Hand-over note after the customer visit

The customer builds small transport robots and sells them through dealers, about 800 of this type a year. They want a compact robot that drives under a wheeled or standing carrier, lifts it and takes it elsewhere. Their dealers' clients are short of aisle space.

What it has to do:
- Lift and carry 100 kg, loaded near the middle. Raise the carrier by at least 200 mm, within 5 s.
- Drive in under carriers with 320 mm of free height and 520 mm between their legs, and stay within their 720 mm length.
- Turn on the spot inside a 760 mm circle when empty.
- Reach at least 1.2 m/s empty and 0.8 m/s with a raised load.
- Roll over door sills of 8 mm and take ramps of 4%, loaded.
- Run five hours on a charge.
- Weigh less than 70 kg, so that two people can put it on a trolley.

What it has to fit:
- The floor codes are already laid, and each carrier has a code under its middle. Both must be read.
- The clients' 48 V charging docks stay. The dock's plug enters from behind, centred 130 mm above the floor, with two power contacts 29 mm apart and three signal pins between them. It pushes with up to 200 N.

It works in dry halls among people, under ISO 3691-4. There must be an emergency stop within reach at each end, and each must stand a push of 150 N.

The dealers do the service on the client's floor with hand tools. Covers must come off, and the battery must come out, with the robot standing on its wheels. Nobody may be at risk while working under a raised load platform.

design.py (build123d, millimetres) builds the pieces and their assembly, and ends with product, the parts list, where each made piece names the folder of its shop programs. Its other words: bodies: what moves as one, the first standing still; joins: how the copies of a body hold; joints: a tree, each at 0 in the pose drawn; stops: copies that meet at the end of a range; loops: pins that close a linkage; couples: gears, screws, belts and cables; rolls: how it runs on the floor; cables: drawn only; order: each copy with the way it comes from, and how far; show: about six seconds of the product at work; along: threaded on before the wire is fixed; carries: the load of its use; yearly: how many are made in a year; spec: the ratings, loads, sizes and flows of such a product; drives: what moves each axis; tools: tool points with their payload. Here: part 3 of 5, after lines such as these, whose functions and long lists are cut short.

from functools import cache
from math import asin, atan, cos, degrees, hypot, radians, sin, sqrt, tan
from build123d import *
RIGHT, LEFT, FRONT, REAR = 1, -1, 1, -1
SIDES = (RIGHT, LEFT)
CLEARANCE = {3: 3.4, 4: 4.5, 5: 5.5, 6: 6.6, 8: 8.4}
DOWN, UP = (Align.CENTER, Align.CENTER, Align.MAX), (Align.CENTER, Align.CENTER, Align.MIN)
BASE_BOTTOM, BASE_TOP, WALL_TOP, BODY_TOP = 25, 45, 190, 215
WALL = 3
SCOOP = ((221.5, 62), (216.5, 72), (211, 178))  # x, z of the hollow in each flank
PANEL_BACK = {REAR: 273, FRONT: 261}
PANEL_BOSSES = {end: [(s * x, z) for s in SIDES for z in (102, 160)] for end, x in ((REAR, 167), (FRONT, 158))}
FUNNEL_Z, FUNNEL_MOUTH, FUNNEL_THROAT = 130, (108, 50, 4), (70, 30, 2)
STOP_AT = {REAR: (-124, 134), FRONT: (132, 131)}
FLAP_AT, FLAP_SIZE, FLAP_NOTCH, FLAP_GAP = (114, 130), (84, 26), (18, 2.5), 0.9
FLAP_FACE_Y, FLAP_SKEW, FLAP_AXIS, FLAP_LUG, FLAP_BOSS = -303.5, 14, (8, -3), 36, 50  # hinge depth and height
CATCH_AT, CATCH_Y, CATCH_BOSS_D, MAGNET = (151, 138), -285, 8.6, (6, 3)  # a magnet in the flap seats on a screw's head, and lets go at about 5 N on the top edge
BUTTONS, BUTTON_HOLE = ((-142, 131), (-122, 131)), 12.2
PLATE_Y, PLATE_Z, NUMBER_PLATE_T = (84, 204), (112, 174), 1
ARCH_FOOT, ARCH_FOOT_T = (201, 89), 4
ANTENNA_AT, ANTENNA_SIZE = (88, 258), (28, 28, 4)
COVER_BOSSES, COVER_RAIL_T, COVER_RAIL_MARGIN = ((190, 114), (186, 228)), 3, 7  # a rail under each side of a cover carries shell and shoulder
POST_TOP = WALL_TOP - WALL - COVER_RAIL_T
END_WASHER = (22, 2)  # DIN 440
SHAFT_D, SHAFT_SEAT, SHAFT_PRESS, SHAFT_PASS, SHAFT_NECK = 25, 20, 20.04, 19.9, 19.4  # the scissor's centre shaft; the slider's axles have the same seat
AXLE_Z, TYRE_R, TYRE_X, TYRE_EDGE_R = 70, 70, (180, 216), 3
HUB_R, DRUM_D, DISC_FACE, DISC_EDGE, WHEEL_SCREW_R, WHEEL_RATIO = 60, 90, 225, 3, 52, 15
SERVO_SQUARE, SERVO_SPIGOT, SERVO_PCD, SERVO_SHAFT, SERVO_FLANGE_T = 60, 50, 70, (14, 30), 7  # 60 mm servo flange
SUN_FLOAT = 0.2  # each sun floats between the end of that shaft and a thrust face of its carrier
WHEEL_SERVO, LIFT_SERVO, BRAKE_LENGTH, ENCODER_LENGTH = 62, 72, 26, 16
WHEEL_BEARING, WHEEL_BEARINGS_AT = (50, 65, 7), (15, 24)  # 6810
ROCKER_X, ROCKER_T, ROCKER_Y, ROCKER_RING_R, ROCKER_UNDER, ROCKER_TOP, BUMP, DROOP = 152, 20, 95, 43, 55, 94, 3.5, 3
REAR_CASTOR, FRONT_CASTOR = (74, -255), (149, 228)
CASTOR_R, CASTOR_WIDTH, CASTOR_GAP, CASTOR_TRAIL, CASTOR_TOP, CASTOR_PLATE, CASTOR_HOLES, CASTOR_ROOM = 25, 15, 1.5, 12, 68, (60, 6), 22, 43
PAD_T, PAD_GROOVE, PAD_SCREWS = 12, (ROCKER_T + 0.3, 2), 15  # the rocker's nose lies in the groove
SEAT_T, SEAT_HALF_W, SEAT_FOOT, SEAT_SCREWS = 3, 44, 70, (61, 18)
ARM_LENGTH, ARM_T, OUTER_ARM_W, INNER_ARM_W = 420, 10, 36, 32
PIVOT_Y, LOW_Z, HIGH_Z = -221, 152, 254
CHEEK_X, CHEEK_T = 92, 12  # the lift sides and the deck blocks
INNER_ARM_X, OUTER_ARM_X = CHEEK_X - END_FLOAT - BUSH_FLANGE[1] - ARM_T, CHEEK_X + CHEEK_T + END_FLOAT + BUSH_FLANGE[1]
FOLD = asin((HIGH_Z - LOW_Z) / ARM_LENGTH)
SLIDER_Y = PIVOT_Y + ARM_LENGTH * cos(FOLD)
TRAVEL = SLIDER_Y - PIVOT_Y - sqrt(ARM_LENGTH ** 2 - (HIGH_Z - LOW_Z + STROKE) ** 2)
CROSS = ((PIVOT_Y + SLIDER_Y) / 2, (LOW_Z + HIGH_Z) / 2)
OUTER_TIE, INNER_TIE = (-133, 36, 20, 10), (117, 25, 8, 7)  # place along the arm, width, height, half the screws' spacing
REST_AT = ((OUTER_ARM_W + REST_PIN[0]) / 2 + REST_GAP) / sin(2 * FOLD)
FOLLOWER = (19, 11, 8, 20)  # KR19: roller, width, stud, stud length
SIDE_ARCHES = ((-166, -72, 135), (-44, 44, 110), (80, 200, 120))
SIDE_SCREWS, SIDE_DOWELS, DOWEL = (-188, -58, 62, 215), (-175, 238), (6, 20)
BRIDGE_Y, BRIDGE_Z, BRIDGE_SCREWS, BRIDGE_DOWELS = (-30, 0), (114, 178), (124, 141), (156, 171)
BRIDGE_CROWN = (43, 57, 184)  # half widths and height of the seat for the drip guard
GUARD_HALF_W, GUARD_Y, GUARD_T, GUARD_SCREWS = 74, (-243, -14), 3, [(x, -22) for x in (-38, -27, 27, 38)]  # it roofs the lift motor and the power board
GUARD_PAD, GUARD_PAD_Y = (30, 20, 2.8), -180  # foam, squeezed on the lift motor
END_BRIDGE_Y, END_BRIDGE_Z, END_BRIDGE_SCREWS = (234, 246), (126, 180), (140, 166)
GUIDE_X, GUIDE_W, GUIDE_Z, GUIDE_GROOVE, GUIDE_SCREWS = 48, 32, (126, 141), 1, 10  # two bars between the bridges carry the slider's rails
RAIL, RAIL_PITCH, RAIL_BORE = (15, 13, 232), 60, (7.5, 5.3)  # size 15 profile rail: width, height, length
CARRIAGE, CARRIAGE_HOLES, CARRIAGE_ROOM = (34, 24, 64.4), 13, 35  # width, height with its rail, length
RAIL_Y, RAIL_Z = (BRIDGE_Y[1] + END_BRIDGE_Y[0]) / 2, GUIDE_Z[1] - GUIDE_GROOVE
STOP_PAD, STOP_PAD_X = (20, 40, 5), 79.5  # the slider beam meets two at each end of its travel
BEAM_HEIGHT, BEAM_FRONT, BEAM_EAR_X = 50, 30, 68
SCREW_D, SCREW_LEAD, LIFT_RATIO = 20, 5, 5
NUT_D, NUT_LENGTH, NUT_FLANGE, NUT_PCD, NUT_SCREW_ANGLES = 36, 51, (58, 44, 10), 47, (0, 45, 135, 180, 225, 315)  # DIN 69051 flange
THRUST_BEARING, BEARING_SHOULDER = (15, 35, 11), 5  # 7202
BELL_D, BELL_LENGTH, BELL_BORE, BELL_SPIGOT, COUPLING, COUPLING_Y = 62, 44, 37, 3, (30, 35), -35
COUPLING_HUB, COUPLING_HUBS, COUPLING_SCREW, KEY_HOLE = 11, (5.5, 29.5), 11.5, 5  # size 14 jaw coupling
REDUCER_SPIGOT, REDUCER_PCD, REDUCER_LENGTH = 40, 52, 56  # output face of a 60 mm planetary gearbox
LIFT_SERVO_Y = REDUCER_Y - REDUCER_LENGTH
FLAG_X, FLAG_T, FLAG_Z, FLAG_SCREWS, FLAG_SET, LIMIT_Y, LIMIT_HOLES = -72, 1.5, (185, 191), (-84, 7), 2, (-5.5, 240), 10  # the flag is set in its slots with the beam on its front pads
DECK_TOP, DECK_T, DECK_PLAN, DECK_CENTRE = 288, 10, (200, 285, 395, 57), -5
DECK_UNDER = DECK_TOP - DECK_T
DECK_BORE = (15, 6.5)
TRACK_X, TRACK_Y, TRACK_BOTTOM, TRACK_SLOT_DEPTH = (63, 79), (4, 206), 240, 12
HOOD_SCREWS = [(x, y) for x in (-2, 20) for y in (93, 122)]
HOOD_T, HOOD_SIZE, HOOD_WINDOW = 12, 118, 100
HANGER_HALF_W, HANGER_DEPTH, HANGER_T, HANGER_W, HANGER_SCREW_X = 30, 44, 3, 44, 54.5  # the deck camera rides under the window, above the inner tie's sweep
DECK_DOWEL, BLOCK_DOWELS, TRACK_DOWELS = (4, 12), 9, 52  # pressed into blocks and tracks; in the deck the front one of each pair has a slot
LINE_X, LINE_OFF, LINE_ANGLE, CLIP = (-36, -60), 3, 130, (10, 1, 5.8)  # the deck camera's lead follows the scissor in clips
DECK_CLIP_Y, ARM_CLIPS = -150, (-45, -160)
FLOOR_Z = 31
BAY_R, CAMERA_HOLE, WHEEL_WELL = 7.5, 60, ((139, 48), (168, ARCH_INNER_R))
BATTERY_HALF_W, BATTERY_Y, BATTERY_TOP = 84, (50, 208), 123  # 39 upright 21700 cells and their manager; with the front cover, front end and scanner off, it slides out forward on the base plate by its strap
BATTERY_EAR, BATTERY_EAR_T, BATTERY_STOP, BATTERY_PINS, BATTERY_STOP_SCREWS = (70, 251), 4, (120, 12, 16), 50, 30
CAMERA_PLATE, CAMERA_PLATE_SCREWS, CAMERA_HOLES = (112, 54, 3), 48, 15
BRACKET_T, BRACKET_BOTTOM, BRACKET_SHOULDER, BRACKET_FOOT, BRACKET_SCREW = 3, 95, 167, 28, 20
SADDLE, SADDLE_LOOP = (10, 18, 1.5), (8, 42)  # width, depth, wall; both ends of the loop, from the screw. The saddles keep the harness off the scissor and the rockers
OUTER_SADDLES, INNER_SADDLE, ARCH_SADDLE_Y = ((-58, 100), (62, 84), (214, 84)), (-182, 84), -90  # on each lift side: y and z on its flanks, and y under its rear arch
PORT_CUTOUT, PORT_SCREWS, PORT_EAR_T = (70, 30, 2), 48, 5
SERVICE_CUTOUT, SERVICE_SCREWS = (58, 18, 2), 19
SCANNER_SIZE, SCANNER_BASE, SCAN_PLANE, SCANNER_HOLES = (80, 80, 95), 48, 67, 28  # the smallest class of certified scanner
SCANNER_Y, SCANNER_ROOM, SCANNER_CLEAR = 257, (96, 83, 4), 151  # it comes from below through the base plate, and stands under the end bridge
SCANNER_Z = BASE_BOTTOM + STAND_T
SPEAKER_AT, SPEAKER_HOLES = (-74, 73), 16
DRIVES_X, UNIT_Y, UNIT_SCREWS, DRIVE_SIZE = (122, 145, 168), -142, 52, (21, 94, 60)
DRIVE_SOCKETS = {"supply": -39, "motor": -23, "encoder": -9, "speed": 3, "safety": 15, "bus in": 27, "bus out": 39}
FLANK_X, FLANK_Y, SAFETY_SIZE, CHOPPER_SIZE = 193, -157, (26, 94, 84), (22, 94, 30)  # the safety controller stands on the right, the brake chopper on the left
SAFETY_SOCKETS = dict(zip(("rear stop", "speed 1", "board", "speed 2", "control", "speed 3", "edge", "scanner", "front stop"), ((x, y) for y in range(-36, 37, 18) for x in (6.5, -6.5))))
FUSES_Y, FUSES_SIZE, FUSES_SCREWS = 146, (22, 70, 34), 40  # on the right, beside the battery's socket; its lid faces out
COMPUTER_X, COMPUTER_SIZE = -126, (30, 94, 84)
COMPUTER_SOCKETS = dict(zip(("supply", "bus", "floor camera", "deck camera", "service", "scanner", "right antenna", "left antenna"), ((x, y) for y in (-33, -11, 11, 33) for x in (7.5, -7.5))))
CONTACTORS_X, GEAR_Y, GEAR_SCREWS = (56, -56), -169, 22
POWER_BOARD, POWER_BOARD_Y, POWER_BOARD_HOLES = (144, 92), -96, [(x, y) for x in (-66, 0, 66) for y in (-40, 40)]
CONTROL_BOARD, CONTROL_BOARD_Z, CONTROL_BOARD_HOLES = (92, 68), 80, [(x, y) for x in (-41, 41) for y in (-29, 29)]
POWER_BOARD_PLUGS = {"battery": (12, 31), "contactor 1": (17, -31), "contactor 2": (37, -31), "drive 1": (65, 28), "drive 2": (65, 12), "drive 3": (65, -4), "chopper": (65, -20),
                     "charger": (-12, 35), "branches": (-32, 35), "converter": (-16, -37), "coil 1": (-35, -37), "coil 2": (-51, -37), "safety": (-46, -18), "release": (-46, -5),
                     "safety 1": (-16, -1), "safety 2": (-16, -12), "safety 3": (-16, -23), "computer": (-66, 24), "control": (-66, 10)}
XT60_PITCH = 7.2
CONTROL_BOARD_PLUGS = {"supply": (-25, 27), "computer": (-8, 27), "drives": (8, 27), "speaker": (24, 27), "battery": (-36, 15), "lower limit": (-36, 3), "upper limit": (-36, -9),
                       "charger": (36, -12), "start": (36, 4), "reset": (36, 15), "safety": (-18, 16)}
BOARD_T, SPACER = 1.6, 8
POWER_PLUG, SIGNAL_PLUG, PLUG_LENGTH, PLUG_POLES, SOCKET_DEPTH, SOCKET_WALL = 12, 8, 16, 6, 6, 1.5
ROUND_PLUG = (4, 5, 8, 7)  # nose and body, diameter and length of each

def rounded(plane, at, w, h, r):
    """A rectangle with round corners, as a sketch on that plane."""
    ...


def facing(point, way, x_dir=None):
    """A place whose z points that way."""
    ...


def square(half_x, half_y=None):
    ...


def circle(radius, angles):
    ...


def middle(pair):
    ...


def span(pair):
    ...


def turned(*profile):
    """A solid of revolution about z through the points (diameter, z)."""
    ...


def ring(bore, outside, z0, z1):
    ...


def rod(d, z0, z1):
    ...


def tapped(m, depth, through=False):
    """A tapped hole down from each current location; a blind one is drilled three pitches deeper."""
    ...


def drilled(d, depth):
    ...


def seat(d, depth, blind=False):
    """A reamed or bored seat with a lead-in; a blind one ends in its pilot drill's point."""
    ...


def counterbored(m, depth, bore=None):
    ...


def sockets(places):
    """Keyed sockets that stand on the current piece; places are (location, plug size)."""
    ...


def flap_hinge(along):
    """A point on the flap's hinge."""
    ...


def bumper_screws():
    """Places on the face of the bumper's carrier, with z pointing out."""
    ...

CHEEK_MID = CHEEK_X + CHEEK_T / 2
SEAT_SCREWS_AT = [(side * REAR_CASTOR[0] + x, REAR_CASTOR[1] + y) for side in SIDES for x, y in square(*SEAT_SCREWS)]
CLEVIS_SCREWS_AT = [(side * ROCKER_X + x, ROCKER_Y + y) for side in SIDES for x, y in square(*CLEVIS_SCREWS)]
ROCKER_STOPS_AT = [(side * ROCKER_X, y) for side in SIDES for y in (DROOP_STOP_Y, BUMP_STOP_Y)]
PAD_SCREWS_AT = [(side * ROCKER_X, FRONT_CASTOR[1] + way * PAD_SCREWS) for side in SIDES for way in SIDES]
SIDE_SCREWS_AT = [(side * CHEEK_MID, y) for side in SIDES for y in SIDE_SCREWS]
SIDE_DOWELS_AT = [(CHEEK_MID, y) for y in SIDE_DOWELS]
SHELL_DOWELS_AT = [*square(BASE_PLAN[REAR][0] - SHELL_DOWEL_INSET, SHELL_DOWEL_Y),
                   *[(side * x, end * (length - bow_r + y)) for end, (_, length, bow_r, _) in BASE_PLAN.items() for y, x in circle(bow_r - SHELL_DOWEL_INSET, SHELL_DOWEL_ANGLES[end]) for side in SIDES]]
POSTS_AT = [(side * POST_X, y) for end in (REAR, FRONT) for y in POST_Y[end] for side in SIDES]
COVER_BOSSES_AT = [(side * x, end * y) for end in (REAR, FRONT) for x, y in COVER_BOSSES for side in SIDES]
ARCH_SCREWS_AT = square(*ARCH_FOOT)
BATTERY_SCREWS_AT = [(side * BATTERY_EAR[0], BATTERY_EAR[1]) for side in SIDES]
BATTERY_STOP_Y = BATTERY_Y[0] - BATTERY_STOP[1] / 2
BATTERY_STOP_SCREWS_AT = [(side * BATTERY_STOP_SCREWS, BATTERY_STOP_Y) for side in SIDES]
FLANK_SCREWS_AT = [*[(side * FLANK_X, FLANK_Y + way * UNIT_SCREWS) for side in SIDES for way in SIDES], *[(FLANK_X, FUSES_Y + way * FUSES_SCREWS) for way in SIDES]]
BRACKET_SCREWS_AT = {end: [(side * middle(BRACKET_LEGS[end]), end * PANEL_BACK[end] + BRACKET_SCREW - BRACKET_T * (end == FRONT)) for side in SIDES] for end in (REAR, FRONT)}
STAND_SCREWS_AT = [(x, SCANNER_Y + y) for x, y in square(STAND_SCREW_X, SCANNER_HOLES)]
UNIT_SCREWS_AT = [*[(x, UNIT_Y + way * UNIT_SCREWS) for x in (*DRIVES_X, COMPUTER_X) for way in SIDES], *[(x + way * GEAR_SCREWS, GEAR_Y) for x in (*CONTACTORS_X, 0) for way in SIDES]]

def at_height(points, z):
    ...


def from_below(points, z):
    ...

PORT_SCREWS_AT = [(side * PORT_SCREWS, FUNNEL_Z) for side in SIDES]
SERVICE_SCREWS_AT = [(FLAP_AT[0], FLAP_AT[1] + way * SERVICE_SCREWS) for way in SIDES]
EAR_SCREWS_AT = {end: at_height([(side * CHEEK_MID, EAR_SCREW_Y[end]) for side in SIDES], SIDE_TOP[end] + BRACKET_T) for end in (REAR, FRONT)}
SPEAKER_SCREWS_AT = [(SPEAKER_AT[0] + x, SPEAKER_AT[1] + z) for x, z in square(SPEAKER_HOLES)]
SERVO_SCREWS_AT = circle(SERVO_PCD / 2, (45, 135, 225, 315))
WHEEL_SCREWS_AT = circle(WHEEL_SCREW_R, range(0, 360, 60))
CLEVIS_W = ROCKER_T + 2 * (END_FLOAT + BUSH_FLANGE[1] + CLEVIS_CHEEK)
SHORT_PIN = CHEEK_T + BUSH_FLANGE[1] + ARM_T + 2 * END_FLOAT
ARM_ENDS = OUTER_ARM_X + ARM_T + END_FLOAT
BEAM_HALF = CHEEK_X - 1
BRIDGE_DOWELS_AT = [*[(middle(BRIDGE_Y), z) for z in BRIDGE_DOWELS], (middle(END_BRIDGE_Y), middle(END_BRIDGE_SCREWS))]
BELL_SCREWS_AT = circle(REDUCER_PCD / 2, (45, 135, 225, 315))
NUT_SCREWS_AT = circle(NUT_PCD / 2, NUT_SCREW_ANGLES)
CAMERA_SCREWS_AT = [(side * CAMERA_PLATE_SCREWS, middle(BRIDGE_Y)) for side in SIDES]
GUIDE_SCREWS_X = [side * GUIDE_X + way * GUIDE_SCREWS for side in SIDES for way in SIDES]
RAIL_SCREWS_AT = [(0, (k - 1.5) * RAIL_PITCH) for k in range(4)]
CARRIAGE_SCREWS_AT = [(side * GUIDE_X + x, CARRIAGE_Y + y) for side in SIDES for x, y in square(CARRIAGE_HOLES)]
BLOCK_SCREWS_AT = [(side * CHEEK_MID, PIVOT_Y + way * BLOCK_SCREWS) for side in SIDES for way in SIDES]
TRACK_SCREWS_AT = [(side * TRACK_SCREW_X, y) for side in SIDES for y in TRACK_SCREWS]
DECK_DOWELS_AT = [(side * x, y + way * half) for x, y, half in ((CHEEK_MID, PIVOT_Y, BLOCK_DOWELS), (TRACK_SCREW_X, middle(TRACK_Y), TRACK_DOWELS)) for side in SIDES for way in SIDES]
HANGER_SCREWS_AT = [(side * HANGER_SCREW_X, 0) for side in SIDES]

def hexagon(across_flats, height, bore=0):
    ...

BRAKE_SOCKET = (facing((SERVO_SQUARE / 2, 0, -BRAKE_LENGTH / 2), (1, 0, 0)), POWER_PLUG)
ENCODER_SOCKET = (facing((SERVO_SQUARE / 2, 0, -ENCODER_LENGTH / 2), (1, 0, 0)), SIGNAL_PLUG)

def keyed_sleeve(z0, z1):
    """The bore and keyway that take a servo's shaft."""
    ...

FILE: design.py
def make_lift_reducer():
    """z = 0 is the servo's face, and the output points to +z."""
    with BuildPart() as case:
        extrude(rounded(Plane.XY, (0, 0), SERVO_SQUARE, SERVO_SQUARE, 4), amount=18)
        add(turned((0, 18), (60, 18), (60, REDUCER_LENGTH), (REDUCER_SPIGOT, REDUCER_LENGTH), (REDUCER_SPIGOT, REDUCER_LENGTH + 3), (0, REDUCER_LENGTH + 3)))
        add(turned((0, 0), (SERVO_SPIGOT, 0), (SERVO_SPIGOT, 4), (24.2, 4), (24.2, 31.5), (44, 31.5), (44, 46.2), (17.1, 46.2), (17.1, REDUCER_LENGTH + 3), (0, REDUCER_LENGTH + 3)), mode=Mode.SUBTRACT)
        with Locations(*from_below(SERVO_SCREWS_AT, 0)):
            drilled(5, 12)
        with Locations(*at_height(BELL_SCREWS_AT, REDUCER_LENGTH)):
            drilled(5, 13)
    return case.part


def make_lift_reducer_sun():
    with BuildPart() as sun:
        add(turned((0, 6), (24, 6), (24, 32), (10, 32), (10, 42 - SUN_FLOAT), (0, 42 - SUN_FLOAT)))
        keyed_sleeve(6, SERVO_SHAFT[1])
    return sun.part


def make_lift_reducer_carrier():
    end = COUPLING_Y - COUPLING[1] + COUPLING_HUB - LIFT_SERVO_Y
    with BuildPart() as carrier:
        add(turned((0, 42), (40, 42), (40, 46), (17, 46), (17, REDUCER_LENGTH + 3), (14, REDUCER_LENGTH + 3), (14, end), (0, end)))
        with Locations((7, 0, end - 6)):
            Box(4, 5, 10)  # key
        with PolarLocations(13.5, 3):
            add(rod(16, 33, 42))
    return carrier.part


THRUST_Y = (BRIDGE_Y[1] - BEARING_SHOULDER - 2 * THRUST_BEARING[2], BRIDGE_Y[1] - BEARING_SHOULDER)


def make_ball_screw():
    """z is the robot's y."""
    stub, shoulder, end = COUPLING_Y - COUPLING_HUB, THRUST_Y[1], END_BRIDGE_Y[0]
    with BuildPart() as spindle:
        add(turned((0, stub), (12, stub), (12, COUPLING_Y), (15, COUPLING_Y), (15, shoulder), (SCREW_D, shoulder), (SCREW_D, end), (15, end), (15, end + 10), (0, end + 10)))
        with Locations((0, 6, stub + 5.5)):
            Box(4, 3, 10)  # key
    return spindle.part


def rail_section(play):
    """The rail across y, with the waist that the carriage's balls run under."""
    half, height = RAIL[0] / 2 + play, RAIL[1] + play
    with BuildSketch(Plane.XZ) as section:
        right = [(half, 0), (half, 4 + play), (half - 2, 6 + play), (half - 2, 8 - play), (half, 10 - play), (half, height)]
        Polygon(*right, *[(-x, z) for x, z in right[::-1]], align=None)
    return section.sketch


def make_guide_rail():
    with BuildPart() as rail:
        extrude(rail_section(0), amount=RAIL[2] / 2, both=True)
        with Locations(*at_height(RAIL_SCREWS_AT, RAIL[1])):
            counterbored(4, RAIL[1], RAIL_BORE)
    return rail.part


def make_carriage():
    """z = 0 is its rail's underside; the balls and their preload are not drawn"""
    width, height, length = CARRIAGE
    with BuildPart() as block:
        with Locations((0, 0, height)):
            Box(width, length - 16, height - 3, align=DOWN)
        with Locations((0, 0, height - 0.5)):
            Box(width - 1, length, height - 3.5, align=DOWN)  # end caps and seals
        extrude(rail_section(0.02), amount=length, both=True, mode=Mode.SUBTRACT)
        with Locations(*at_height(square(CARRIAGE_HOLES), height)):
            drilled(4, 6)
    return block.part


def slab(width, depth, thick):
    with BuildPart() as piece:
        Box(width, depth, thick, align=UP)
    return piece.part


def make_ball_nut():
    d, flats, thick = NUT_FLANGE
    with BuildPart() as nut:
        Cylinder(d / 2, thick, align=UP)
        Box(d, flats, thick, align=UP, mode=Mode.INTERSECT)
        add(rod(NUT_D - 0.05, thick - NUT_LENGTH, 0))
        with Locations((0, 0, thick)):
            drilled(SCREW_D + 0.1, NUT_LENGTH)
        with Locations(*at_height(NUT_SCREWS_AT, thick)):
            drilled(CLEARANCE[6], thick)
    return nut.part


def make_lock_nut():
    with BuildPart() as nut:
        add(turned((15, 0), (20, 0), (25, 2), (25, 7), (15, 7)))
        with PolarLocations(12.5, 4):
            Box(3, 4, 14, mode=Mode.SUBTRACT)
    return nut.part


def make_coupling():
    """Two keyed clamping hubs; the jaws and the spider between them are drawn as one"""
    (d, length), hub = COUPLING, COUPLING_HUB
    with BuildPart() as coupling:
        add(turned((12, 0), (d, 0), (d, hub), (d - 1, hub), (d - 1, length - hub), (d, length - hub), (d, length), (14, length), (14, length - hub - 0.5), (10, length - hub - 0.5),
                   (10, hub + 0.5), (12, hub + 0.5)))
        with Locations(*[(0, d / 2, z) for z in COUPLING_HUBS]):
            Box(1, d, hub, mode=Mode.SUBTRACT)
        for z, bore, key in zip(COUPLING_HUBS, (12, 14), (4, 5)):
            with Locations((0, -bore / 2, z)):
                Box(key, key - 0.4, hub, mode=Mode.SUBTRACT)
        with Locations(*[facing((4, COUPLING_SCREW, z), (1, 0, 0)) for z in COUPLING_HUBS]):
            add(turned((0, 12), (5.8, 12), (5.8, 0), (3.3, 0), (3.3, -4), (3, -4), (3, -18), (0, -18)), mode=Mode.SUBTRACT)
    return coupling.part


def make_follower_stud():
    """z runs outward from the inner arm's inner face."""
    _, width, stud, length = FOLLOWER
    return turned((0, -width - 1.2), (15, -width - 1.2), (15, -width - 0.6), (10, -width - 0.6), (10, -0.6), (15, -0.6), (15, 0), (stud, 0), (stud, length), (0, length))


def make_follower_roller():
    return ring(10.05, FOLLOWER[0], -FOLLOWER[1] - 0.55, -0.65)


def make_castor_plate():
    size, thick = CASTOR_PLATE
    with BuildPart() as plate:
        extrude(rounded(Plane.XY.offset(CASTOR_TOP), (0, 0), size, size, 6), amount=-thick)
        add(turned((0, CASTOR_TOP - thick), (20, CASTOR_TOP - thick), (20, 56), (30, 56), (30, 54), (0, 54)))
        with Locations(*at_height(square(CASTOR_HOLES), CASTOR_TOP)):
            tapped(5, thick, through=True)
    return plate.part


def make_castor_fork():
    inner, top = CASTOR_WIDTH + CASTOR_GAP / 2 + 0.25, CASTOR_TOP - CASTOR_PLATE[1]
    with BuildPart() as fork:
        with BuildSketch(Plane.YZ):
            with Locations((-CASTOR_TRAIL, CASTOR_R)):
                Circle(7)
            Polygon((-CASTOR_TRAIL - 7, CASTOR_R), (6.5 - CASTOR_TRAIL, CASTOR_R - 2.5), (14, 53), (-CASTOR_TRAIL - 7, 53), align=None)
        extrude(amount=inner + 3, both=True)
        Box(2 * inner, 80, 2 * 52, mode=Mode.SUBTRACT)
        add(turned((0, 52), (50, 52), (50, top - 0.05), (20.1, top - 0.05), (20.1, 56.05), (30.1, 56.05), (30.1, 53.9), (0, 53.9)))
        with Locations(facing((0, -CASTOR_TRAIL, CASTOR_R), (1, 0, 0))):
            add(rod(8, -inner, inner))
    return fork.part


def make_castor_wheel():
    with BuildPart() as wheel:
        add(ring(8.06, 2 * CASTOR_R, -CASTOR_WIDTH / 2, CASTOR_WIDTH / 2))
        fillet(wheel.edges().filter_by(GeomType.CIRCLE).group_by(SortBy.RADIUS)[-1], 2)
    return wheel.part


def unit(size, screws, plugs):
    """A cased unit that stands on two ears, with sockets on its top."""
    w, length, height = size
    with BuildPart() as case:
        extrude(rounded(Plane.XY, (0, 0), w, length, 2), amount=height)
        extrude(rounded(Plane.XY, (0, 0), min(w, 20), 2 * screws + 11, 4), amount=3)
        with Locations(*[(0, way * screws, 3) for way in SIDES]):
            drilled(CLEARANCE[4], 3)
        sockets(plugs)
    return case.part


DRIVE_PLUGS = {name: (Pos(0, y, DRIVE_SIZE[2]), POWER_PLUG if name in ("supply", "motor") else SIGNAL_PLUG) for name, y in DRIVE_SOCKETS.items()}
COMPUTER_PLUGS = {name: (Pos(x, y, COMPUTER_SIZE[2]), SIGNAL_PLUG) for name, (x, y) in COMPUTER_SOCKETS.items()}
SAFETY_PLUGS = {name: (Pos(x, y, SAFETY_SIZE[2]), SIGNAL_PLUG) for name, (x, y) in SAFETY_SOCKETS.items()}
FUSE_PLUGS = {name: (Pos(0, y, FUSES_SIZE[2]), POWER_PLUG) for name, y in (("main", -23), ("branches", 0), ("battery", 23))}
CHOPPER_PLUG = (Pos(0, 36, CHOPPER_SIZE[2]), POWER_PLUG)
CONVERTER_PLUG = (Pos(0, 0, 30), POWER_PLUG)
CONTACTOR_PLUGS = {"in": (Pos(-8, 9, 38), POWER_PLUG), "out": (Pos(-8, -9, 38), POWER_PLUG), "coil": (Pos(10, 0, 38), SIGNAL_PLUG)}
BATTERY_PLUGS = {name: (facing((side * BATTERY_HALF_W, y, 90), (side, 0, 0)), size)
                 for name, side, y, size in (("power", RIGHT, 160, POWER_PLUG), ("bus", LEFT, 128, SIGNAL_PLUG), ("switch", RIGHT, 128, SIGNAL_PLUG))}
PORT_PLUGS = {name: (facing((x, -20, 10), (0, -1, 0)), size) for name, x, size in (("power", 16, POWER_PLUG), ("bus", -16, SIGNAL_PLUG))}
SERVICE_PLUGS = {name: (facing((x, -12, 10), (0, -1, 0)), SIGNAL_PLUG) for name, x in (("data", 20), ("release", -12), ("switch", -24))}
CAMERA_PLUG = (facing((0, -22, 16), (0, -1, 0)), SIGNAL_PLUG)
SCANNER_PLUGS = {name: (facing((side * SCANNER_SIZE[0] / 2, -6, 32), (side, 0, 0)), SIGNAL_PLUG) for name, side in (("safety", RIGHT), ("data", LEFT))}
STOP_PLUG = (facing((0, -15, -28), (0, -1, 0)), SIGNAL_PLUG)
ROUND_SOCKETS = {"Antenna": facing((0, 0, -9), (0, 0, -1)), "Push button": facing((0, 0, -24), (0, 0, -1)), "Speaker": facing((18, 0, 7.5), (1, 0, 0))}


def make_servo_drive():
    with BuildPart() as drive:
        add(unit(DRIVE_SIZE, UNIT_SCREWS, DRIVE_PLUGS.values()))
        with Locations(*[(DRIVE_SIZE[0] / 2, y, DRIVE_SIZE[2] / 2) for y in range(-36, 37, 12)]):
            Box(6, 6, DRIVE_SIZE[2] - 12, mode=Mode.SUBTRACT)  # cooling ribs
    return drive.part


def make_computer():
    with BuildPart() as computer:
        add(unit(COMPUTER_SIZE, UNIT_SCREWS, COMPUTER_PLUGS.values()))
        with Locations(*[facing((-COMPUTER_SIZE[0] / 2, x, CONTROL_BOARD_Z - FLOOR_Z + y), (-1, 0, 0)) for x, y in CONTROL_BOARD_HOLES]):
            drilled(3, 7)
    return computer.part

def make_battery():
    with BuildPart() as pack:
        extrude(rounded(Plane.XY.offset(BASE_TOP), (0, middle(BATTERY_Y)), 2 * BATTERY_HALF_W, span(BATTERY_Y), BAY_R), amount=BATTERY_TOP - BASE_TOP)
        chamfer(pack.edges().group_by(Axis.Z)[-1], 2)
        for x, y in BATTERY_SCREWS_AT:
            ear = (BATTERY_Y[1] - 12, y + 6)
            extrude(rounded(Plane.XY.offset(BASE_TOP), (x, middle(ear)), 14, span(ear), 4), amount=BATTERY_EAR_T)
        with Locations(*at_height(BATTERY_SCREWS_AT, BASE_TOP + BATTERY_EAR_T)):
            drilled(CLEARANCE[5], BATTERY_EAR_T)
        with Locations(*[facing((side * BATTERY_PINS, BATTERY_Y[0], BASE_TOP + BATTERY_STOP[2] / 2), (0, -1, 0)) for side in SIDES]):
            seat(DOWEL[0] + 0.2, DOWEL[1] / 2)
        with BuildSketch(Plane.XY.offset(BASE_TOP + 40)):  # the pull strap
            with Locations((0, BATTERY_Y[1])):
                RectangleRounded(100, 14, 5)
                RectangleRounded(96, 10, 3, mode=Mode.SUBTRACT)
        extrude(amount=20)
        sockets(BATTERY_PLUGS.values())
    return pack.part


def make_fuse_block():
    with BuildPart() as block:
        add(unit(FUSES_SIZE, FUSES_SCREWS, FUSE_PLUGS.values()))
        extrude(rounded(Plane.YZ.offset(FUSES_SIZE[0] / 2), (0, FUSES_SIZE[2] / 2), FUSES_SIZE[1] - 12, FUSES_SIZE[2] - 8, 3), amount=2)  # the lid
    return block.part


def make_round_plug():
    nose, depth, d, length = ROUND_PLUG
    return turned((0, -depth), (nose + 0.04, -depth), (nose + 0.04, 0), (d, 0), (d, length - 1), (d - 2, length), (0, length))


def round_socket(name):
    add(ROUND_SOCKETS[name] * rod(ROUND_PLUG[0], -ROUND_PLUG[1], 0), mode=Mode.SUBTRACT)


def make_cable_clip():
    """It sticks on z = 0, and the lead runs along x."""
    size, thick, height = CLIP
    with BuildPart() as clip:
        Box(size, size, thick, align=UP)
        Box(size / 2, height + 0.6, height, align=UP)
        with Locations(facing((0, 0, LINE_OFF), (1, 0, 0))):
            Cylinder(2.1, size, mode=Mode.SUBTRACT)
    return clip.part


def make_cable_tie():
    """About the centre shaft; the lead runs through its eye, on +x."""
    with BuildPart() as band:
        with BuildSketch():
            Circle(SHAFT_D / 2 + 1)
            with Locations((SHAFT_D / 2 + LINE_OFF, 0)):
                Circle(3.1)
                Circle(2.1, mode=Mode.SUBTRACT)
            Circle(SHAFT_D / 2, mode=Mode.SUBTRACT)
        extrude(amount=2.4, both=True)
    return band.part


def make_charging_port():
    """z runs into the robot from the port bracket; two power contacts and the holes for three signal pins lie in its hood."""
    with BuildPart() as port:
        extrude(rounded(Plane.XY, (0, 0), 80, 40, 4), amount=20)
        extrude(rounded(Plane.XY, (0, 0), 2 * PORT_SCREWS + 12, 16, 4), amount=PORT_EAR_T)
        extrude(rounded(Plane.XY, (0, 0), *PORT_CUTOUT), amount=14, mode=Mode.SUBTRACT)
        with BuildSketch(Plane.XY.offset(14)):
            SlotCenterToCenter(29, 17)
        extrude(amount=-5)
        with Locations(*[(side * PORT_SCREWS, 0, PORT_EAR_T) for side in SIDES]):
            drilled(CLEARANCE[3], PORT_EAR_T)
        with Locations(*from_below([(0, y) for y in (-4.5, 0, 4.5)], 9)):
            drilled(2, 4)
        with Locations(*from_below([(side * 14.5, 0) for side in SIDES], 9)):
            drilled(11.96, 8)
        sockets(PORT_PLUGS.values())
    return port.part


def make_charging_contact():
    with BuildPart() as contact:
        add(turned((0, 0), (5, 0), (5, 6), (9, 6), (9, 0), (12, 0), (12, 9), (0, 9)))
        add(hexagon(13, 1, 9))
    return contact.part


def make_service_sockets():
    """Network, USB, a 24 V jack, the brake release and the main switch; z runs into the robot from the port bracket."""
    with BuildPart() as block:
        extrude(rounded(Plane.XY, (0, 0), 64, 24, 2), amount=20)
        extrude(rounded(Plane.XY, (0, 0), 12, 2 * SERVICE_SCREWS + 8, 3), amount=3)
        extrude(rounded(Plane.XY, (0, 0), SERVICE_CUTOUT[0] - 1, SERVICE_CUTOUT[1] - 1, 2), amount=-8)
        for x, w, h in ((-20, 12, 10), (-8, 6, 13)):
            with Locations((x, 0, -8)):
                Box(w, h, 12, align=UP, mode=Mode.SUBTRACT)
        add(rod(6, -8, 2), mode=Mode.SUBTRACT)
        with Locations((10, 0, -8), (22, 0, -8)):
            Box(9, 12, 3, align=DOWN)
        with Locations(*[(0, way * SERVICE_SCREWS, 3) for way in SIDES]):
            drilled(CLEARANCE[3], 3)
        sockets(SERVICE_PLUGS.values())
    return block.part


def make_stop_button():
    """z = 0 is the pocket's floor."""
    return turned((0, -16), (22, -16), (22, 0), (29, 0), (29, 7), (24, 7), (24, 8), (30, 8), (30, 16), (27, 19), (20, 20), (0, 20))


def make_stop_contacts():
    with BuildPart() as block:
        with Locations((0, 0, -WALL - BRACKET_T)):
            Box(30, 30, 32, align=DOWN)
            drilled(22, 11)
        sockets([STOP_PLUG])
    return block.part


def make_push_button():
    with BuildPart() as button:
        add(turned((0, -24), (12, -24), (12, 0), (16, 0), (15, 2), (11, 2), (11, 4), (0, 4)))
        round_socket("Push button")
    return button.part


def make_code_camera():
    with BuildPart() as camera:
        extrude(rounded(Plane.XY, (0, 0), 44, 44, 4), amount=30)
        add(turned((0, 30), (56, 30), (56, 38), (46, 38), (30, 33), (20, 33), (20, 42), (15, 42), (14, 40), (0, 41)))  # ring lamp and lens
        with Locations(*from_below(square(CAMERA_HOLES), 0)):
            drilled(3, 7)
        sockets([CAMERA_PLUG])
    return camera.part


def make_scanner():
    top = SCANNER_SIZE[2]
    with BuildPart() as scanner:
        extrude(rounded(Plane.XY, (0, 0), *SCANNER_SIZE[:2], 8), amount=SCANNER_BASE)
        add(turned((0, SCANNER_BASE), (60, SCANNER_BASE), (74, top - 10), (76, top - 10), (76, top - 2), (72, top), (0, top)))  # window and cap
        with Locations(*from_below(square(SCANNER_HOLES), 0)):
            drilled(5, 9)
        sockets(SCANNER_PLUGS.values())
    return scanner.part


def make_limit_sensor():
    with BuildPart() as sensor:
        Box(2 * LIMIT_HOLES + 7, 11, 3, align=UP)
        Box(13, 8, 12, align=UP)
        with Locations((0, 0, 3.5)):
            Box(5, 8, 12, align=UP, mode=Mode.SUBTRACT)
        with Locations(*[(way * LIMIT_HOLES, 0, 3) for way in SIDES]):
            drilled(CLEARANCE[3], 3)
    return sensor.part


def make_speaker():
    with BuildPart() as speaker:
        extrude(rounded(Plane.XY, (0, 0), 40, 40, 4), amount=3)
        add(turned((0, 3), (36, 3), (36, 12), (23, 12), (12, 6), (0, 8)))
        round_socket("Speaker")
        with Locations(*at_height(square(SPEAKER_HOLES), 3)):
            drilled(CLEARANCE[3], 3)
    return speaker.part


def make_antenna():
    with BuildPart() as antenna:
        extrude(rounded(Plane.XY, (0, 0), *ANTENNA_SIZE[:2], 4), amount=ANTENNA_SIZE[2])
        add(rod(8, -9, 0))
        round_socket("Antenna")
    return antenna.part


# ---------------------------------------------------------------- where everything lies; the right side comes first

def outward(x, *spots):
    """Places at x on both sides with z pointing out, for each (y, z)."""
    return [facing((side * x, y, z), (side, 0, 0), (0, side, 0)) for side in SIDES for y, z in spots]


def inward(x, *spots):
    return [place * Rot(0, 180, 0) for place in outward(x, *spots)]


def on(places, *moves):
    return [place * (move if isinstance(move, Location) else Pos(*move)) for place in places for move in moves]


def along_screw(y, way=FRONT):
    return facing((0, y, LOW_Z), (0, way, 0), (1, 0, 0))


def lengthwise(y, way, *spots):
    """Places at y with z pointing that way, for each (x, z)."""
    return [facing((x, y, z), (0, way, 0)) for x, z in spots]


def turned_over(place, thick):
    """A flat piece on the right, and the same piece upside down on the left."""
    x, y, z = place
    return [Pos(x, y, z), Pos(-x, y, z + thick) * Rot(0, 180, 0)]


def arms(x, rise):
    return [facing((side * x, *CROSS), (side, 0, 0), (0, cos(FOLD), rise * sin(FOLD))) for side in SIDES]


def on_bracket(end, *spots):
    """On the inner face of a panel's bracket, with z pointing into the robot and y up."""
    return [facing((x, end * (PANEL_BACK[end] - BRACKET_T), z), (0, -end, 0), (end, 0, 0)) for x, z in spots]


def in_pocket(end, *spots):
    return [facing((x, end * (PANEL_BACK[end] + WALL), z), (0, end, 0), (-end, 0, 0)) for x, z in spots]


AXLE, LOW_PIVOT, HIGH_PIVOT, SLIDER_AXLE, FOLLOWER_AT = (0, AXLE_Z), (PIVOT_Y, LOW_Z), (PIVOT_Y, HIGH_Z), (SLIDER_Y, LOW_Z), (SLIDER_Y, HIGH_Z)
ROCKER_PIVOT = (ROCKER_Y, AXLE_Z)
WHEEL_SERVOS = [facing((side * (ROCKER_X - ROCKER_T / 2), *AXLE), (side, 0, 0), (0, -1, 0)) for side in SIDES]
REDUCERS = on(WHEEL_SERVOS, (0, 0, ROCKER_T))
LIFT_SERVOS = [facing((0, LIFT_SERVO_Y, LOW_Z), (0, 1, 0), (0, 0, -1))]
CASTORS = [Pos(side * x, y) for x, y in (FRONT_CASTOR, REAR_CASTOR) for side in SIDES]
OUTER_ARMS, INNER_ARMS = arms(OUTER_ARM_X, -1), arms(INNER_ARM_X, 1)
SADDLES = [place for side in SIDES for place in (*[facing((side * (CHEEK_X + CHEEK_T), y, z), (side, 0, 0), (0, side, 0)) for y, z in OUTER_SADDLES],
                                                 facing((side * CHEEK_X, *INNER_SADDLE), (-side, 0, 0), (0, -side, 0)), facing((side * CHEEK_MID, ARCH_SADDLE_Y, SIDE_ARCHES[0][2]), (0, 0, -1)))]
BEAM = Pos(0, SLIDER_Y, LOW_Z)
NUT = [along_screw(SLIDER_Y + BEAM_FRONT)]
CAMERA_MOUNT, HANGER = Pos(0, 0, BRIDGE_Z[0]) * Rot(0, 180, 0), facing((0, 0, DECK_UNDER - HOOD_T), (0, 0, -1))
CAMERAS = [CAMERA_MOUNT * Pos(0, 0, CAMERA_PLATE[2]), Pos(0, 0, DECK_UNDER - HOOD_T - HANGER_DEPTH)]
LIMITS = [Pos(FLAG_X, y, top) for y, (_, top) in zip(LIMIT_Y, (BRIDGE_Z, END_BRIDGE_Z))]
GUIDES = [Pos(side * GUIDE_X, RAIL_Y, RAIL_Z) for side in SIDES]
OUTER_FRAME, INNER_FRAME = (Pos(0, *CROSS) * Rot(rise * degrees(FOLD), 0, 0) for rise in (-1, 1))
EYE = circle(SHAFT_D / 2 + LINE_OFF, [LINE_ANGLE])[0]
PIN_ENDS = [*inward(ROCKER_X - CLEVIS_W / 2, ROCKER_PIVOT), *outward(INNER_ARM_X + SHORT_PIN, LOW_PIVOT), *outward(ARM_ENDS, CROSS), *outward(ARM_ENDS, SLIDER_AXLE), *outward(ARM_ENDS, HIGH_PIVOT)]
FLANK_LEAN = atan((SCOOP[1][0] - SCOOP[2][0]) / (SCOOP[2][1] - SCOOP[1][1]))
POWER_BOARD_AT = Pos(0, POWER_BOARD_Y, FLOOR_Z + SPACER)
CONTROL_BOARD_AT = facing((COMPUTER_X - COMPUTER_SIZE[0] / 2 - SPACER, UNIT_Y, CONTROL_BOARD_Z), (-1, 0, 0), (0, -1, 0))
BOARD_HOLES = on([POWER_BOARD_AT], *POWER_BOARD_HOLES) + on([CONTROL_BOARD_AT], *CONTROL_BOARD_HOLES)
HERE = [Location()]

AT = {
    "Base plate": HERE, "Rear shell": HERE, "Front shell": HERE, "Rear shoulder": HERE, "Front shoulder": HERE, "Rear panel": HERE, "Front panel": HERE, "Service flap": HERE,
    "Port bracket": HERE, "Front bracket": HERE, "Contact edge": HERE, "Edge carrier": HERE, "Battery": HERE,
    "Wheel arch": [Location(), Rot(0, 0, 180)],
    "Arch screw": at_height(ARCH_SCREWS_AT, BASE_TOP + ARCH_FOOT_T),
    "Number plate": on(outward(SCOOP[1][0] - (middle(PLATE_Z) - SCOOP[1][1]) * tan(FLANK_LEAN), (middle(PLATE_Y), middle(PLATE_Z))), Rot(-degrees(FLANK_LEAN), 0, 0)),
    "Cover post": from_below(POSTS_AT, POST_TOP),
    "Rear rail": turned_over((0, 0, POST_TOP), COVER_RAIL_T), "Front rail": turned_over((0, 0, POST_TOP), COVER_RAIL_T),
    "Cover screw": from_below(COVER_BOSSES_AT, POST_TOP),
    "Shell dowel": at_height(SHELL_DOWELS_AT, BASE_TOP - DOWEL[1] / 2),
    "Post insert": from_below(COVER_BOSSES_AT, WALL_TOP),
    "Post screw": at_height(POSTS_AT, POST_TOP + COVER_RAIL_T),
    "Antenna": [Pos(side * ANTENNA_AT[0], ANTENNA_AT[1], BODY_TOP) for side in SIDES],
    "Antenna nut": from_below([(side * ANTENNA_AT[0], ANTENNA_AT[1]) for side in SIDES], BODY_TOP - WALL),
    "Edge screw": bumper_screws(),
    "Flap pin": [facing(flap_hinge(side * (FLAP_LUG - 4)), tuple(flap_hinge(side) - flap_hinge(0))) for side in SIDES],
    "Flap damper": [facing(flap_hinge(side * middle((FLAP_LUG, FLAP_BOSS))), tuple(flap_hinge(side) - flap_hinge(0))) for side in SIDES],
    "Flap magnet": lengthwise(CATCH_Y, REAR, CATCH_AT),
    "Flap striker": lengthwise(CATCH_Y + 4, REAR, CATCH_AT),
    "Striker nut": on_bracket(REAR, CATCH_AT),
    "Panel screw": on_bracket(REAR, *PANEL_BOSSES[REAR]) + on_bracket(FRONT, *PANEL_BOSSES[FRONT]),
    "Bracket screw": at_height(BRACKET_SCREWS_AT[REAR] + BRACKET_SCREWS_AT[FRONT], BASE_TOP + BRACKET_T),
    "Ear screw": EAR_SCREWS_AT[REAR] + EAR_SCREWS_AT[FRONT],
    "Stop button": in_pocket(REAR, STOP_AT[REAR]) + in_pocket(FRONT, STOP_AT[FRONT]),
    "Push button": in_pocket(FRONT, *BUTTONS),
    "Button nut": on_bracket(FRONT, *BUTTONS),
    "Charging port": on_bracket(REAR, (0, FUNNEL_Z)),
    "Charging contact": on(on_bracket(REAR, (0, FUNNEL_Z)), (14.5, 0, 8), (-14.5, 0, 8)),
    "Port screw": on(on_bracket(REAR, *PORT_SCREWS_AT), (0, 0, PORT_EAR_T)),
    "Service sockets": on_bracket(REAR, FLAP_AT),
    "Service screw": on(on_bracket(REAR, *SERVICE_SCREWS_AT), (0, 0, 3)),
    "Speaker": on(in_pocket(FRONT, SPEAKER_AT), (0, 0, -WALL)),
    "Speaker screw": in_pocket(FRONT, *SPEAKER_SCREWS_AT),
    "Scanner stand": [Pos(0, SCANNER_Y, BASE_BOTTOM)],
    "Scanner": [Pos(0, SCANNER_Y, SCANNER_Z)],
    "Scanner screw": from_below([(x, SCANNER_Y + y) for x, y in square(SCANNER_HOLES)], BASE_BOTTOM),
    "Stand screw": from_below(STAND_SCREWS_AT, BASE_BOTTOM),
    "Battery stop": [Pos(0, BATTERY_STOP_Y, BASE_TOP)],
    "Battery pin": lengthwise(BATTERY_Y[0] - BATTERY_STOP[1], FRONT, *[(side * BATTERY_PINS, BASE_TOP + BATTERY_STOP[2] / 2) for side in SIDES]),
    "Battery stop screw": at_height(BATTERY_STOP_SCREWS_AT, BASE_TOP + BATTERY_STOP[2]),
    "Battery screw": at_height(BATTERY_SCREWS_AT, BASE_TOP + BATTERY_EAR_T),
    "Safety controller": [Pos(FLANK_X, FLANK_Y, BASE_TOP)], "Brake chopper": [Pos(-FLANK_X, FLANK_Y, BASE_TOP)], "Fuse block": [Pos(FLANK_X, FUSES_Y, BASE_TOP)],
    "Flank screw": at_height(FLANK_SCREWS_AT, BASE_TOP + 3),
    "Servo drive": [Pos(x, UNIT_Y, FLOOR_Z) for x in DRIVES_X],
    "Computer": [Pos(COMPUTER_X, UNIT_Y, FLOOR_Z)],
    "Contactor": [Pos(x, GEAR_Y, FLOOR_Z) * Rot(0, 0, -90) for x in CONTACTORS_X],
    "Converter": [Pos(0, GEAR_Y, FLOOR_Z) * Rot(0, 0, -90)],
    "Unit screw": at_height(UNIT_SCREWS_AT, FLOOR_Z + 3),
    "Power board": [POWER_BOARD_AT], "Control board": [CONTROL_BOARD_AT],
    "Board spacer": on(BOARD_HOLES, (0, 0, -SPACER)),
    "Board screw": on(BOARD_HOLES, (0, 0, BOARD_T)),

    "Castor plate": CASTORS, "Castor fork": CASTORS,
    "Castor wheel": on(CASTORS, *[facing((side * (CASTOR_WIDTH + CASTOR_GAP) / 2, -CASTOR_TRAIL, CASTOR_R), (1, 0, 0)) for side in SIDES]),
    "Castor seat": on(CASTORS[2:], (0, 0, BASE_TOP)),
    "Seat screw": at_height(SEAT_SCREWS_AT, BASE_TOP + SEAT_T),
    "Rear castor screw": on(CASTORS[2:], *at_height(square(CASTOR_HOLES), CASTOR_TOP + SEAT_T)),
    "Castor pad": [castor * Pos(0, 0, CASTOR_TOP) * Rot(0, 0, 90 - 90 * side) for castor, side in zip(CASTORS, SIDES)],
    "Front castor screw": on(CASTORS[:2], *at_height(square(CASTOR_HOLES), CASTOR_TOP + PAD_T)),
    "Pad screw": at_height(PAD_SCREWS_AT, ROCKER_TOP),
    "Clevis": [Pos(side * ROCKER_X, ROCKER_Y, BASE_TOP) * Rot(0, 0, 90 - 90 * side) for side in SIDES],
    "Clevis screw": from_below(CLEVIS_SCREWS_AT, BASE_BOTTOM + 5.5),
    "Rocker stop": at_height(ROCKER_STOPS_AT, BASE_TOP),
    "Rocker": [facing((side * ROCKER_X, *AXLE), (1, 0, 0)) for side in SIDES],
    "Rocker pin": inward(ROCKER_X + CLEVIS_W / 2, ROCKER_PIVOT),
    "Rocker bush": [facing((side * ROCKER_X + way * ROCKER_T / 2, *ROCKER_PIVOT), (way, 0, 0)) for side in SIDES for way in SIDES],
    "Wheel stator": WHEEL_SERVOS, "Wheel rotor": WHEEL_SERVOS,
    "Wheel brake": on(WHEEL_SERVOS, (0, 0, -WHEEL_SERVO)),
    "Wheel encoder": on(WHEEL_SERVOS, (0, 0, -WHEEL_SERVO - BRAKE_LENGTH)),
    "Wheel servo screw": on(WHEEL_SERVOS, *[facing((x, y, -SERVO_FLANGE_T), (0, 0, -1)) for x, y in SERVO_SCREWS_AT]),
    "Reducer spindle": REDUCERS, "Reducer drum": REDUCERS, "Reducer sun": REDUCERS,
    "Wheel seal": on(REDUCERS, (0, 0, 9)),
    "Wheel bearing inner": on(REDUCERS, *[(0, 0, z) for z in WHEEL_BEARINGS_AT]),
    "Hub": outward(TYRE_X[0], AXLE), "Tyre": outward(TYRE_X[0], AXLE), "Wheel disc": outward(TYRE_X[1], AXLE),
    "Wheel screw": on(outward(DISC_FACE, AXLE), *WHEEL_SCREWS_AT),

    "Lift side": [facing((side * CHEEK_MID, 0, 0), (1, 0, 0)) for side in SIDES],
    "Side screw": from_below(SIDE_SCREWS_AT, BASE_BOTTOM + 6.5),
    "Side dowel": at_height(SIDE_DOWELS_AT, BASE_TOP - DOWEL[1] / 2),
    "Cable saddle": SADDLES,
    "Saddle screw": on(SADDLES, (0, 0, SADDLE[2])),
    "Side bush": inward(CHEEK_X, LOW_PIVOT),
    "Bearing bridge": [Pos(0, BRIDGE_Y[0], LOW_Z)], "End bridge": [Pos(0, END_BRIDGE_Y[0], LOW_Z)],
    "Bridge dowel": outward(CHEEK_X - DOWEL[1] / 2, *BRIDGE_DOWELS_AT[:2]), "End dowel": outward(CHEEK_X - DOWEL[1] / 2, BRIDGE_DOWELS_AT[2]),
    "Stop pad": [place for y, way in ((BRIDGE_Y[1], FRONT), (END_BRIDGE_Y[0], REAR)) for place in lengthwise(y, way, *[(side * STOP_PAD_X, LOW_Z) for side in SIDES])],
    "Guide bar": GUIDES, "Guide rail": GUIDES,
    "Guide dowel": on(GUIDES, *[facing((0, y - RAIL_Y - DOWEL[1] / 2, middle(GUIDE_Z) - RAIL_Z), (0, 1, 0)) for y in (BRIDGE_Y[1], END_BRIDGE_Y[0])]),
    "Rear guide screw": lengthwise(BRIDGE_Y[0], REAR, *[(x, middle(GUIDE_Z)) for x in GUIDE_SCREWS_X]),
    "Front guide screw": lengthwise(END_BRIDGE_Y[1], FRONT, *[(x, middle(GUIDE_Z)) for x in GUIDE_SCREWS_X]),
    "Rail screw": on(GUIDES, *at_height(RAIL_SCREWS_AT, RAIL[1] - RAIL_BORE[1])),
    "Carriage": on(GUIDES, (0, TRAVEL / 2, 0)),
    "Carriage screw": on([BEAM], *at_height(CARRIAGE_SCREWS_AT, BEAM_HEIGHT / 2)),
    "Drip guard": [Pos(0, 0, BRIDGE_CROWN[2])],
    "Guard screw": at_height(GUARD_SCREWS, BRIDGE_CROWN[2] + GUARD_T),
    "Guard pad": from_below([(0, GUARD_PAD_Y)], BRIDGE_CROWN[2]),
    "Bridge screw": outward(CHEEK_X + CHEEK_T, *[(middle(BRIDGE_Y), z) for z in BRIDGE_SCREWS], *[(middle(END_BRIDGE_Y), z) for z in END_BRIDGE_SCREWS]),
    "Ball screw": [along_screw(0)], "Ball nut": NUT,
    "Nut screw": on(NUT, *at_height(NUT_SCREWS_AT, NUT_FLANGE[2])),
    "Thrust bearing inner": [along_screw(THRUST_Y[0] + k * THRUST_BEARING[2]) for k in (0, 1)],
    "End bearing inner": [along_screw(END_BRIDGE_Y[0])],
    "Lock nut": [along_screw(THRUST_Y[0], REAR)],
    "Coupling bell": [along_screw(BRIDGE_Y[0], REAR)],
    "Coupling": [along_screw(COUPLING_Y, REAR)],
    "Coupling screw": on([along_screw(COUPLING_Y, REAR)], *[facing((4, COUPLING_SCREW, z), (1, 0, 0)) for z in COUPLING_HUBS]),
    "Bell screw": on([along_screw(BRIDGE_Y[1] - 5.5)], *BELL_SCREWS_AT),
    "Lift reducer": LIFT_SERVOS, "Lift reducer sun": LIFT_SERVOS, "Lift reducer carrier": LIFT_SERVOS, "Lift stator": LIFT_SERVOS, "Lift rotor": LIFT_SERVOS,
    "Lift brake": on(LIFT_SERVOS, (0, 0, -LIFT_SERVO)),
    "Lift encoder": on(LIFT_SERVOS, (0, 0, -LIFT_SERVO - BRAKE_LENGTH)),
    "Lift servo screw": on(LIFT_SERVOS, *[facing((x, y, -SERVO_FLANGE_T), (0, 0, -1)) for x, y in SERVO_SCREWS_AT]),
    "Slider beam": [BEAM],
    "Slider axle": outward(BEAM_HALF, SLIDER_AXLE),
    "Limit flag": on([BEAM], (0, 0, BEAM_HEIGHT / 2)),
    "Flag screw": on([BEAM], *[(FLAG_SCREWS[0], way * FLAG_SCREWS[1], BEAM_HEIGHT / 2 + FLAG_T) for way in SIDES]),
    "Limit sensor": LIMITS,
    "Sensor screw": on(LIMITS, *[(way * LIMIT_HOLES, 0, 3) for way in SIDES]),
    "Camera plate": [CAMERA_MOUNT], "Camera hanger": [HANGER], "Code camera": CAMERAS,
    "Camera screw": on(CAMERAS, *from_below(square(CAMERA_HOLES), -CAMERA_PLATE[2])),
    "Camera plate screw": on([CAMERA_MOUNT], *at_height(CAMERA_SCREWS_AT, CAMERA_PLATE[2])),
    "Hanger screw": on([HANGER], *at_height(HANGER_SCREWS_AT, HANGER_T)),
    "Cable clip": [facing((0, DECK_CLIP_Y, DECK_UNDER), (0, 0, -1), (0, 1, 0)), OUTER_FRAME * facing((LINE_X[0], OUTER_TIE[0], OUTER_TIE[2] / 2), (0, 0, 1), (0, 1, 0)),
                   *[INNER_FRAME * facing((-INNER_ARM_X, along, 0), (1, 0, 0)) for along in ARM_CLIPS]],
    "Cable tie": [facing((LINE_X[1], *CROSS), (1, 0, 0), (0, *EYE))],
    "Outer arm": OUTER_ARMS, "Inner arm": INNER_ARMS,
    "Arm bush": on(OUTER_ARMS, *from_below([(k * ARM_LENGTH / 2, 0) for k in (-1, 0, 1)], 0)),
    "Outer tie": on([OUTER_FRAME], (0, OUTER_TIE[0])),
    "Inner tie": on([INNER_FRAME], (0, INNER_TIE[0])),
    "Outer tie screw": on(OUTER_ARMS, *[(OUTER_TIE[0] + way * OUTER_TIE[3], 0, ARM_T) for way in SIDES]),
    "Inner tie screw": on(INNER_ARMS, *[(INNER_TIE[0] + way * INNER_TIE[3], 0, ARM_T) for way in SIDES]),
    "Pivot pin": outward(INNER_ARM_X, LOW_PIVOT) + outward(CHEEK_X, HIGH_PIVOT),
    "Centre shaft": [facing((0, *CROSS), (1, 0, 0))],
    "Rest pin": on(INNER_ARMS, (REST_AT, 0, 0)),
    "Follower stud": outward(INNER_ARM_X, FOLLOWER_AT), "Follower roller": outward(INNER_ARM_X, FOLLOWER_AT),
    "Follower nut": outward(INNER_ARM_X + ARM_T, FOLLOWER_AT),
    "Pin washer": PIN_ENDS,
    "Pin screw": on(PIN_ENDS, (0, 0, END_WASHER[1])),
    "Deck": [Pos(0, 0, DECK_UNDER)],
    "Deck block": outward(CHEEK_X, HIGH_PIVOT),
    "Deck track": outward(TRACK_X[0], (middle(TRACK_Y), HIGH_Z)),
    "Camera hood": [Pos(0, 0, DECK_UNDER - HOOD_T)],
    "Deck dowel": at_height(DECK_DOWELS_AT, DECK_UNDER - DECK_DOWEL[1] / 2),

    "Block screw": at_height(BLOCK_SCREWS_AT, DECK_TOP - DECK_BORE[1]),
    "Track screw": at_height(TRACK_SCREWS_AT, DECK_TOP - DECK_BORE[1]),
    "Hood screw": at_height(HOOD_SCREWS, DECK_TOP - DECK_BORE[1]),
}
AT["Stop contacts"] = [button * Rot(0, 0, turn) for button, turn in zip(AT["Stop button"], (0, -90))]  # the front one's plug points outward, clear of the castor
for bearing in ("Wheel bearing", "Thrust bearing", "End bearing"):
    AT[f"{bearing} outer"] = AT[f"{bearing} inner"]

# Every socket, by the copy that carries it and its name
SOCKETS = {(f"{name}-{k + 1}", use): (place * socket, size) for name, plugs in {
    "Servo drive": DRIVE_PLUGS, "Computer": COMPUTER_PLUGS, "Contactor": CONTACTOR_PLUGS, "Converter": {"lead": CONVERTER_PLUG}, "Battery": BATTERY_PLUGS,
    "Wheel brake": {"power": BRAKE_SOCKET}, "Wheel encoder": {"signal": ENCODER_SOCKET}, "Lift brake": {"power": BRAKE_SOCKET}, "Lift encoder": {"signal": ENCODER_SOCKET},
    "Charging port": PORT_PLUGS, "Service sockets": SERVICE_PLUGS, "Code camera": {"lead": CAMERA_PLUG}, "Scanner": SCANNER_PLUGS, "Stop contacts": {"lead": STOP_PLUG},
    "Safety controller": SAFETY_PLUGS, "Brake chopper": {"lead": CHOPPER_PLUG}, "Fuse block": FUSE_PLUGS, **{name: {"lead": (socket, ROUND_PLUG[0])} for name, socket in ROUND_SOCKETS.items()},
}.items() for k, place in enumerate(AT[name]) for use, (socket, size) in plugs.items()}
PLUGGED = {}  # each plug's copy, and the copy that it sits in
PLUGS = {"Power plug": POWER_PLUG, "Signal plug": SIGNAL_PLUG, "Round plug": ROUND_PLUG[0]}
for name, wanted in PLUGS.items():
    mates = [(copy, place) for (copy, _), (place, size) in SOCKETS.items() if size == wanted]
    AT[name] = [place for _, place in mates]
    PLUGGED |= {f"{name}-{k + 1}": copy for k, (copy, _) in enumerate(mates)}


# ---------------------------------------------------------------- harness

def plug_end(copy, use, pole=0):
    place, size = SOCKETS[copy, use]
    return place * Pos(pole * PLUG_POLES / 2, 0, ROUND_PLUG[3] if size == ROUND_PLUG[0] else PLUG_LENGTH)


def power_board(use, pole=0):
    return POWER_BOARD_AT * Pos(*POWER_BOARD_PLUGS[use], BOARD_T) * Pos(pole * XT60_PITCH / 2, 0)


def control_board(use):
    return CONTROL_BOARD_AT * Pos(*CONTROL_BOARD_PLUGS[use], BOARD_T)


def tail(copy, point, way):
    """Where a part's own lead leaves it."""
    name, _, number = copy.rpartition("-")
    return AT[name][int(number) - 1] * facing(point, way)


def lane(side, out, z, *ys):
    """The corners of a straight run through the saddles, so far out from the lift side."""
    return [(side * (CHEEK_X + CHEEK_T + out), y, z) for y in ys]


# The plugs at the boards' ends of the cables are not drawn, and each cable ends at its connector's pads
def lead(d, colour, start, end, first, last, *corners, body="frame", moving=None):
    """A cable that leaves start and end along their z, for first and last mm, and between them runs through the corners; each bend has a radius of 3.5 diameters."""
    points = [start.position, (start * Pos(0, 0, first)).position, *map(Vector, corners), (end * Pos(0, 0, last)).position, end.position]
    stations = [(points[0], start.z_axis.direction)]
    for a, corner, b in zip(points, points[1:], points[2:]):
        come, go = (corner - a).normalized(), (b - corner).normalized()
        r, half = 3.5 * d, radians(come.get_angle(go)) / 2
        reach = r * tan(half)
        apex = [(corner + (go - come).normalized() * (r / cos(half) - r), (come + go).normalized())] if reach > r / 2 else []
        stations += [station for station in ((corner - come * reach, come), *apex, (corner + go * reach, go)) if reach > 0.5]
    stations.append((points[-1], -end.z_axis.direction))
    stations = [here for here, ahead in zip(stations, [*stations[1:], None]) if here is stations[0] or not ahead or (ahead[0] - here[0]).length > 1.5]
    return {"d": d, "finish": f"{colour} rubber", "through": [[moving if moving and k < 3 else body, [round(v, 2) for v in point], [round(v, 4) for v in way]] for k, (point, way) in enumerate(stations)]}


def deck_camera_lead():
    """It crosses the scissor's end pivots along their axes, where it only twists, and the middle one in a free bow."""
    def spot(frame, x, along, up=0):
        return tuple((frame * Pos(x, along, up)).position)
    x, over, face, clip_z = LINE_X[0], OUTER_TIE[2] / 2 + LINE_OFF, LINE_OFF - INNER_ARM_X, DECK_UNDER - LINE_OFF
    runs = [
        lead(4, "grey", plug_end("Code camera-2", "lead"), facing((-16, *HIGH_PIVOT), (1, 0, 0)), 26, 16, (0, DECK_CLIP_Y + 40, clip_z), (0, DECK_CLIP_Y - 30, clip_z), body="deck"),
        lead(4, "grey", facing((x + 16, *HIGH_PIVOT), (-1, 0, 0)), OUTER_FRAME * facing((x, OUTER_TIE[0] + 20, over), (0, -1, 0)), 16, 42, body="outer arms"),
        lead(4, "grey", facing((LINE_X[1] + 3, CROSS[0] + EYE[0], CROSS[1] + EYE[1]), (-1, 0, 0)), facing((-56, *LOW_PIVOT), (-1, 0, 0)), LINE_X[1] + 3 - face, 12,
             spot(INNER_FRAME, face, ARM_CLIPS[0] + 10), spot(INNER_FRAME, face, ARM_CLIPS[1] - 18), body="inner arms"),
        lead(4, "grey", facing((-53, *LOW_PIVOT), (1, 0, 0)), plug_end("Computer-1", "deck camera"), 50, 23, (-68, -209, 112), (-119, -106, 138))]
    return runs[0] | {"through": [station for run in runs for station in run["through"]]}
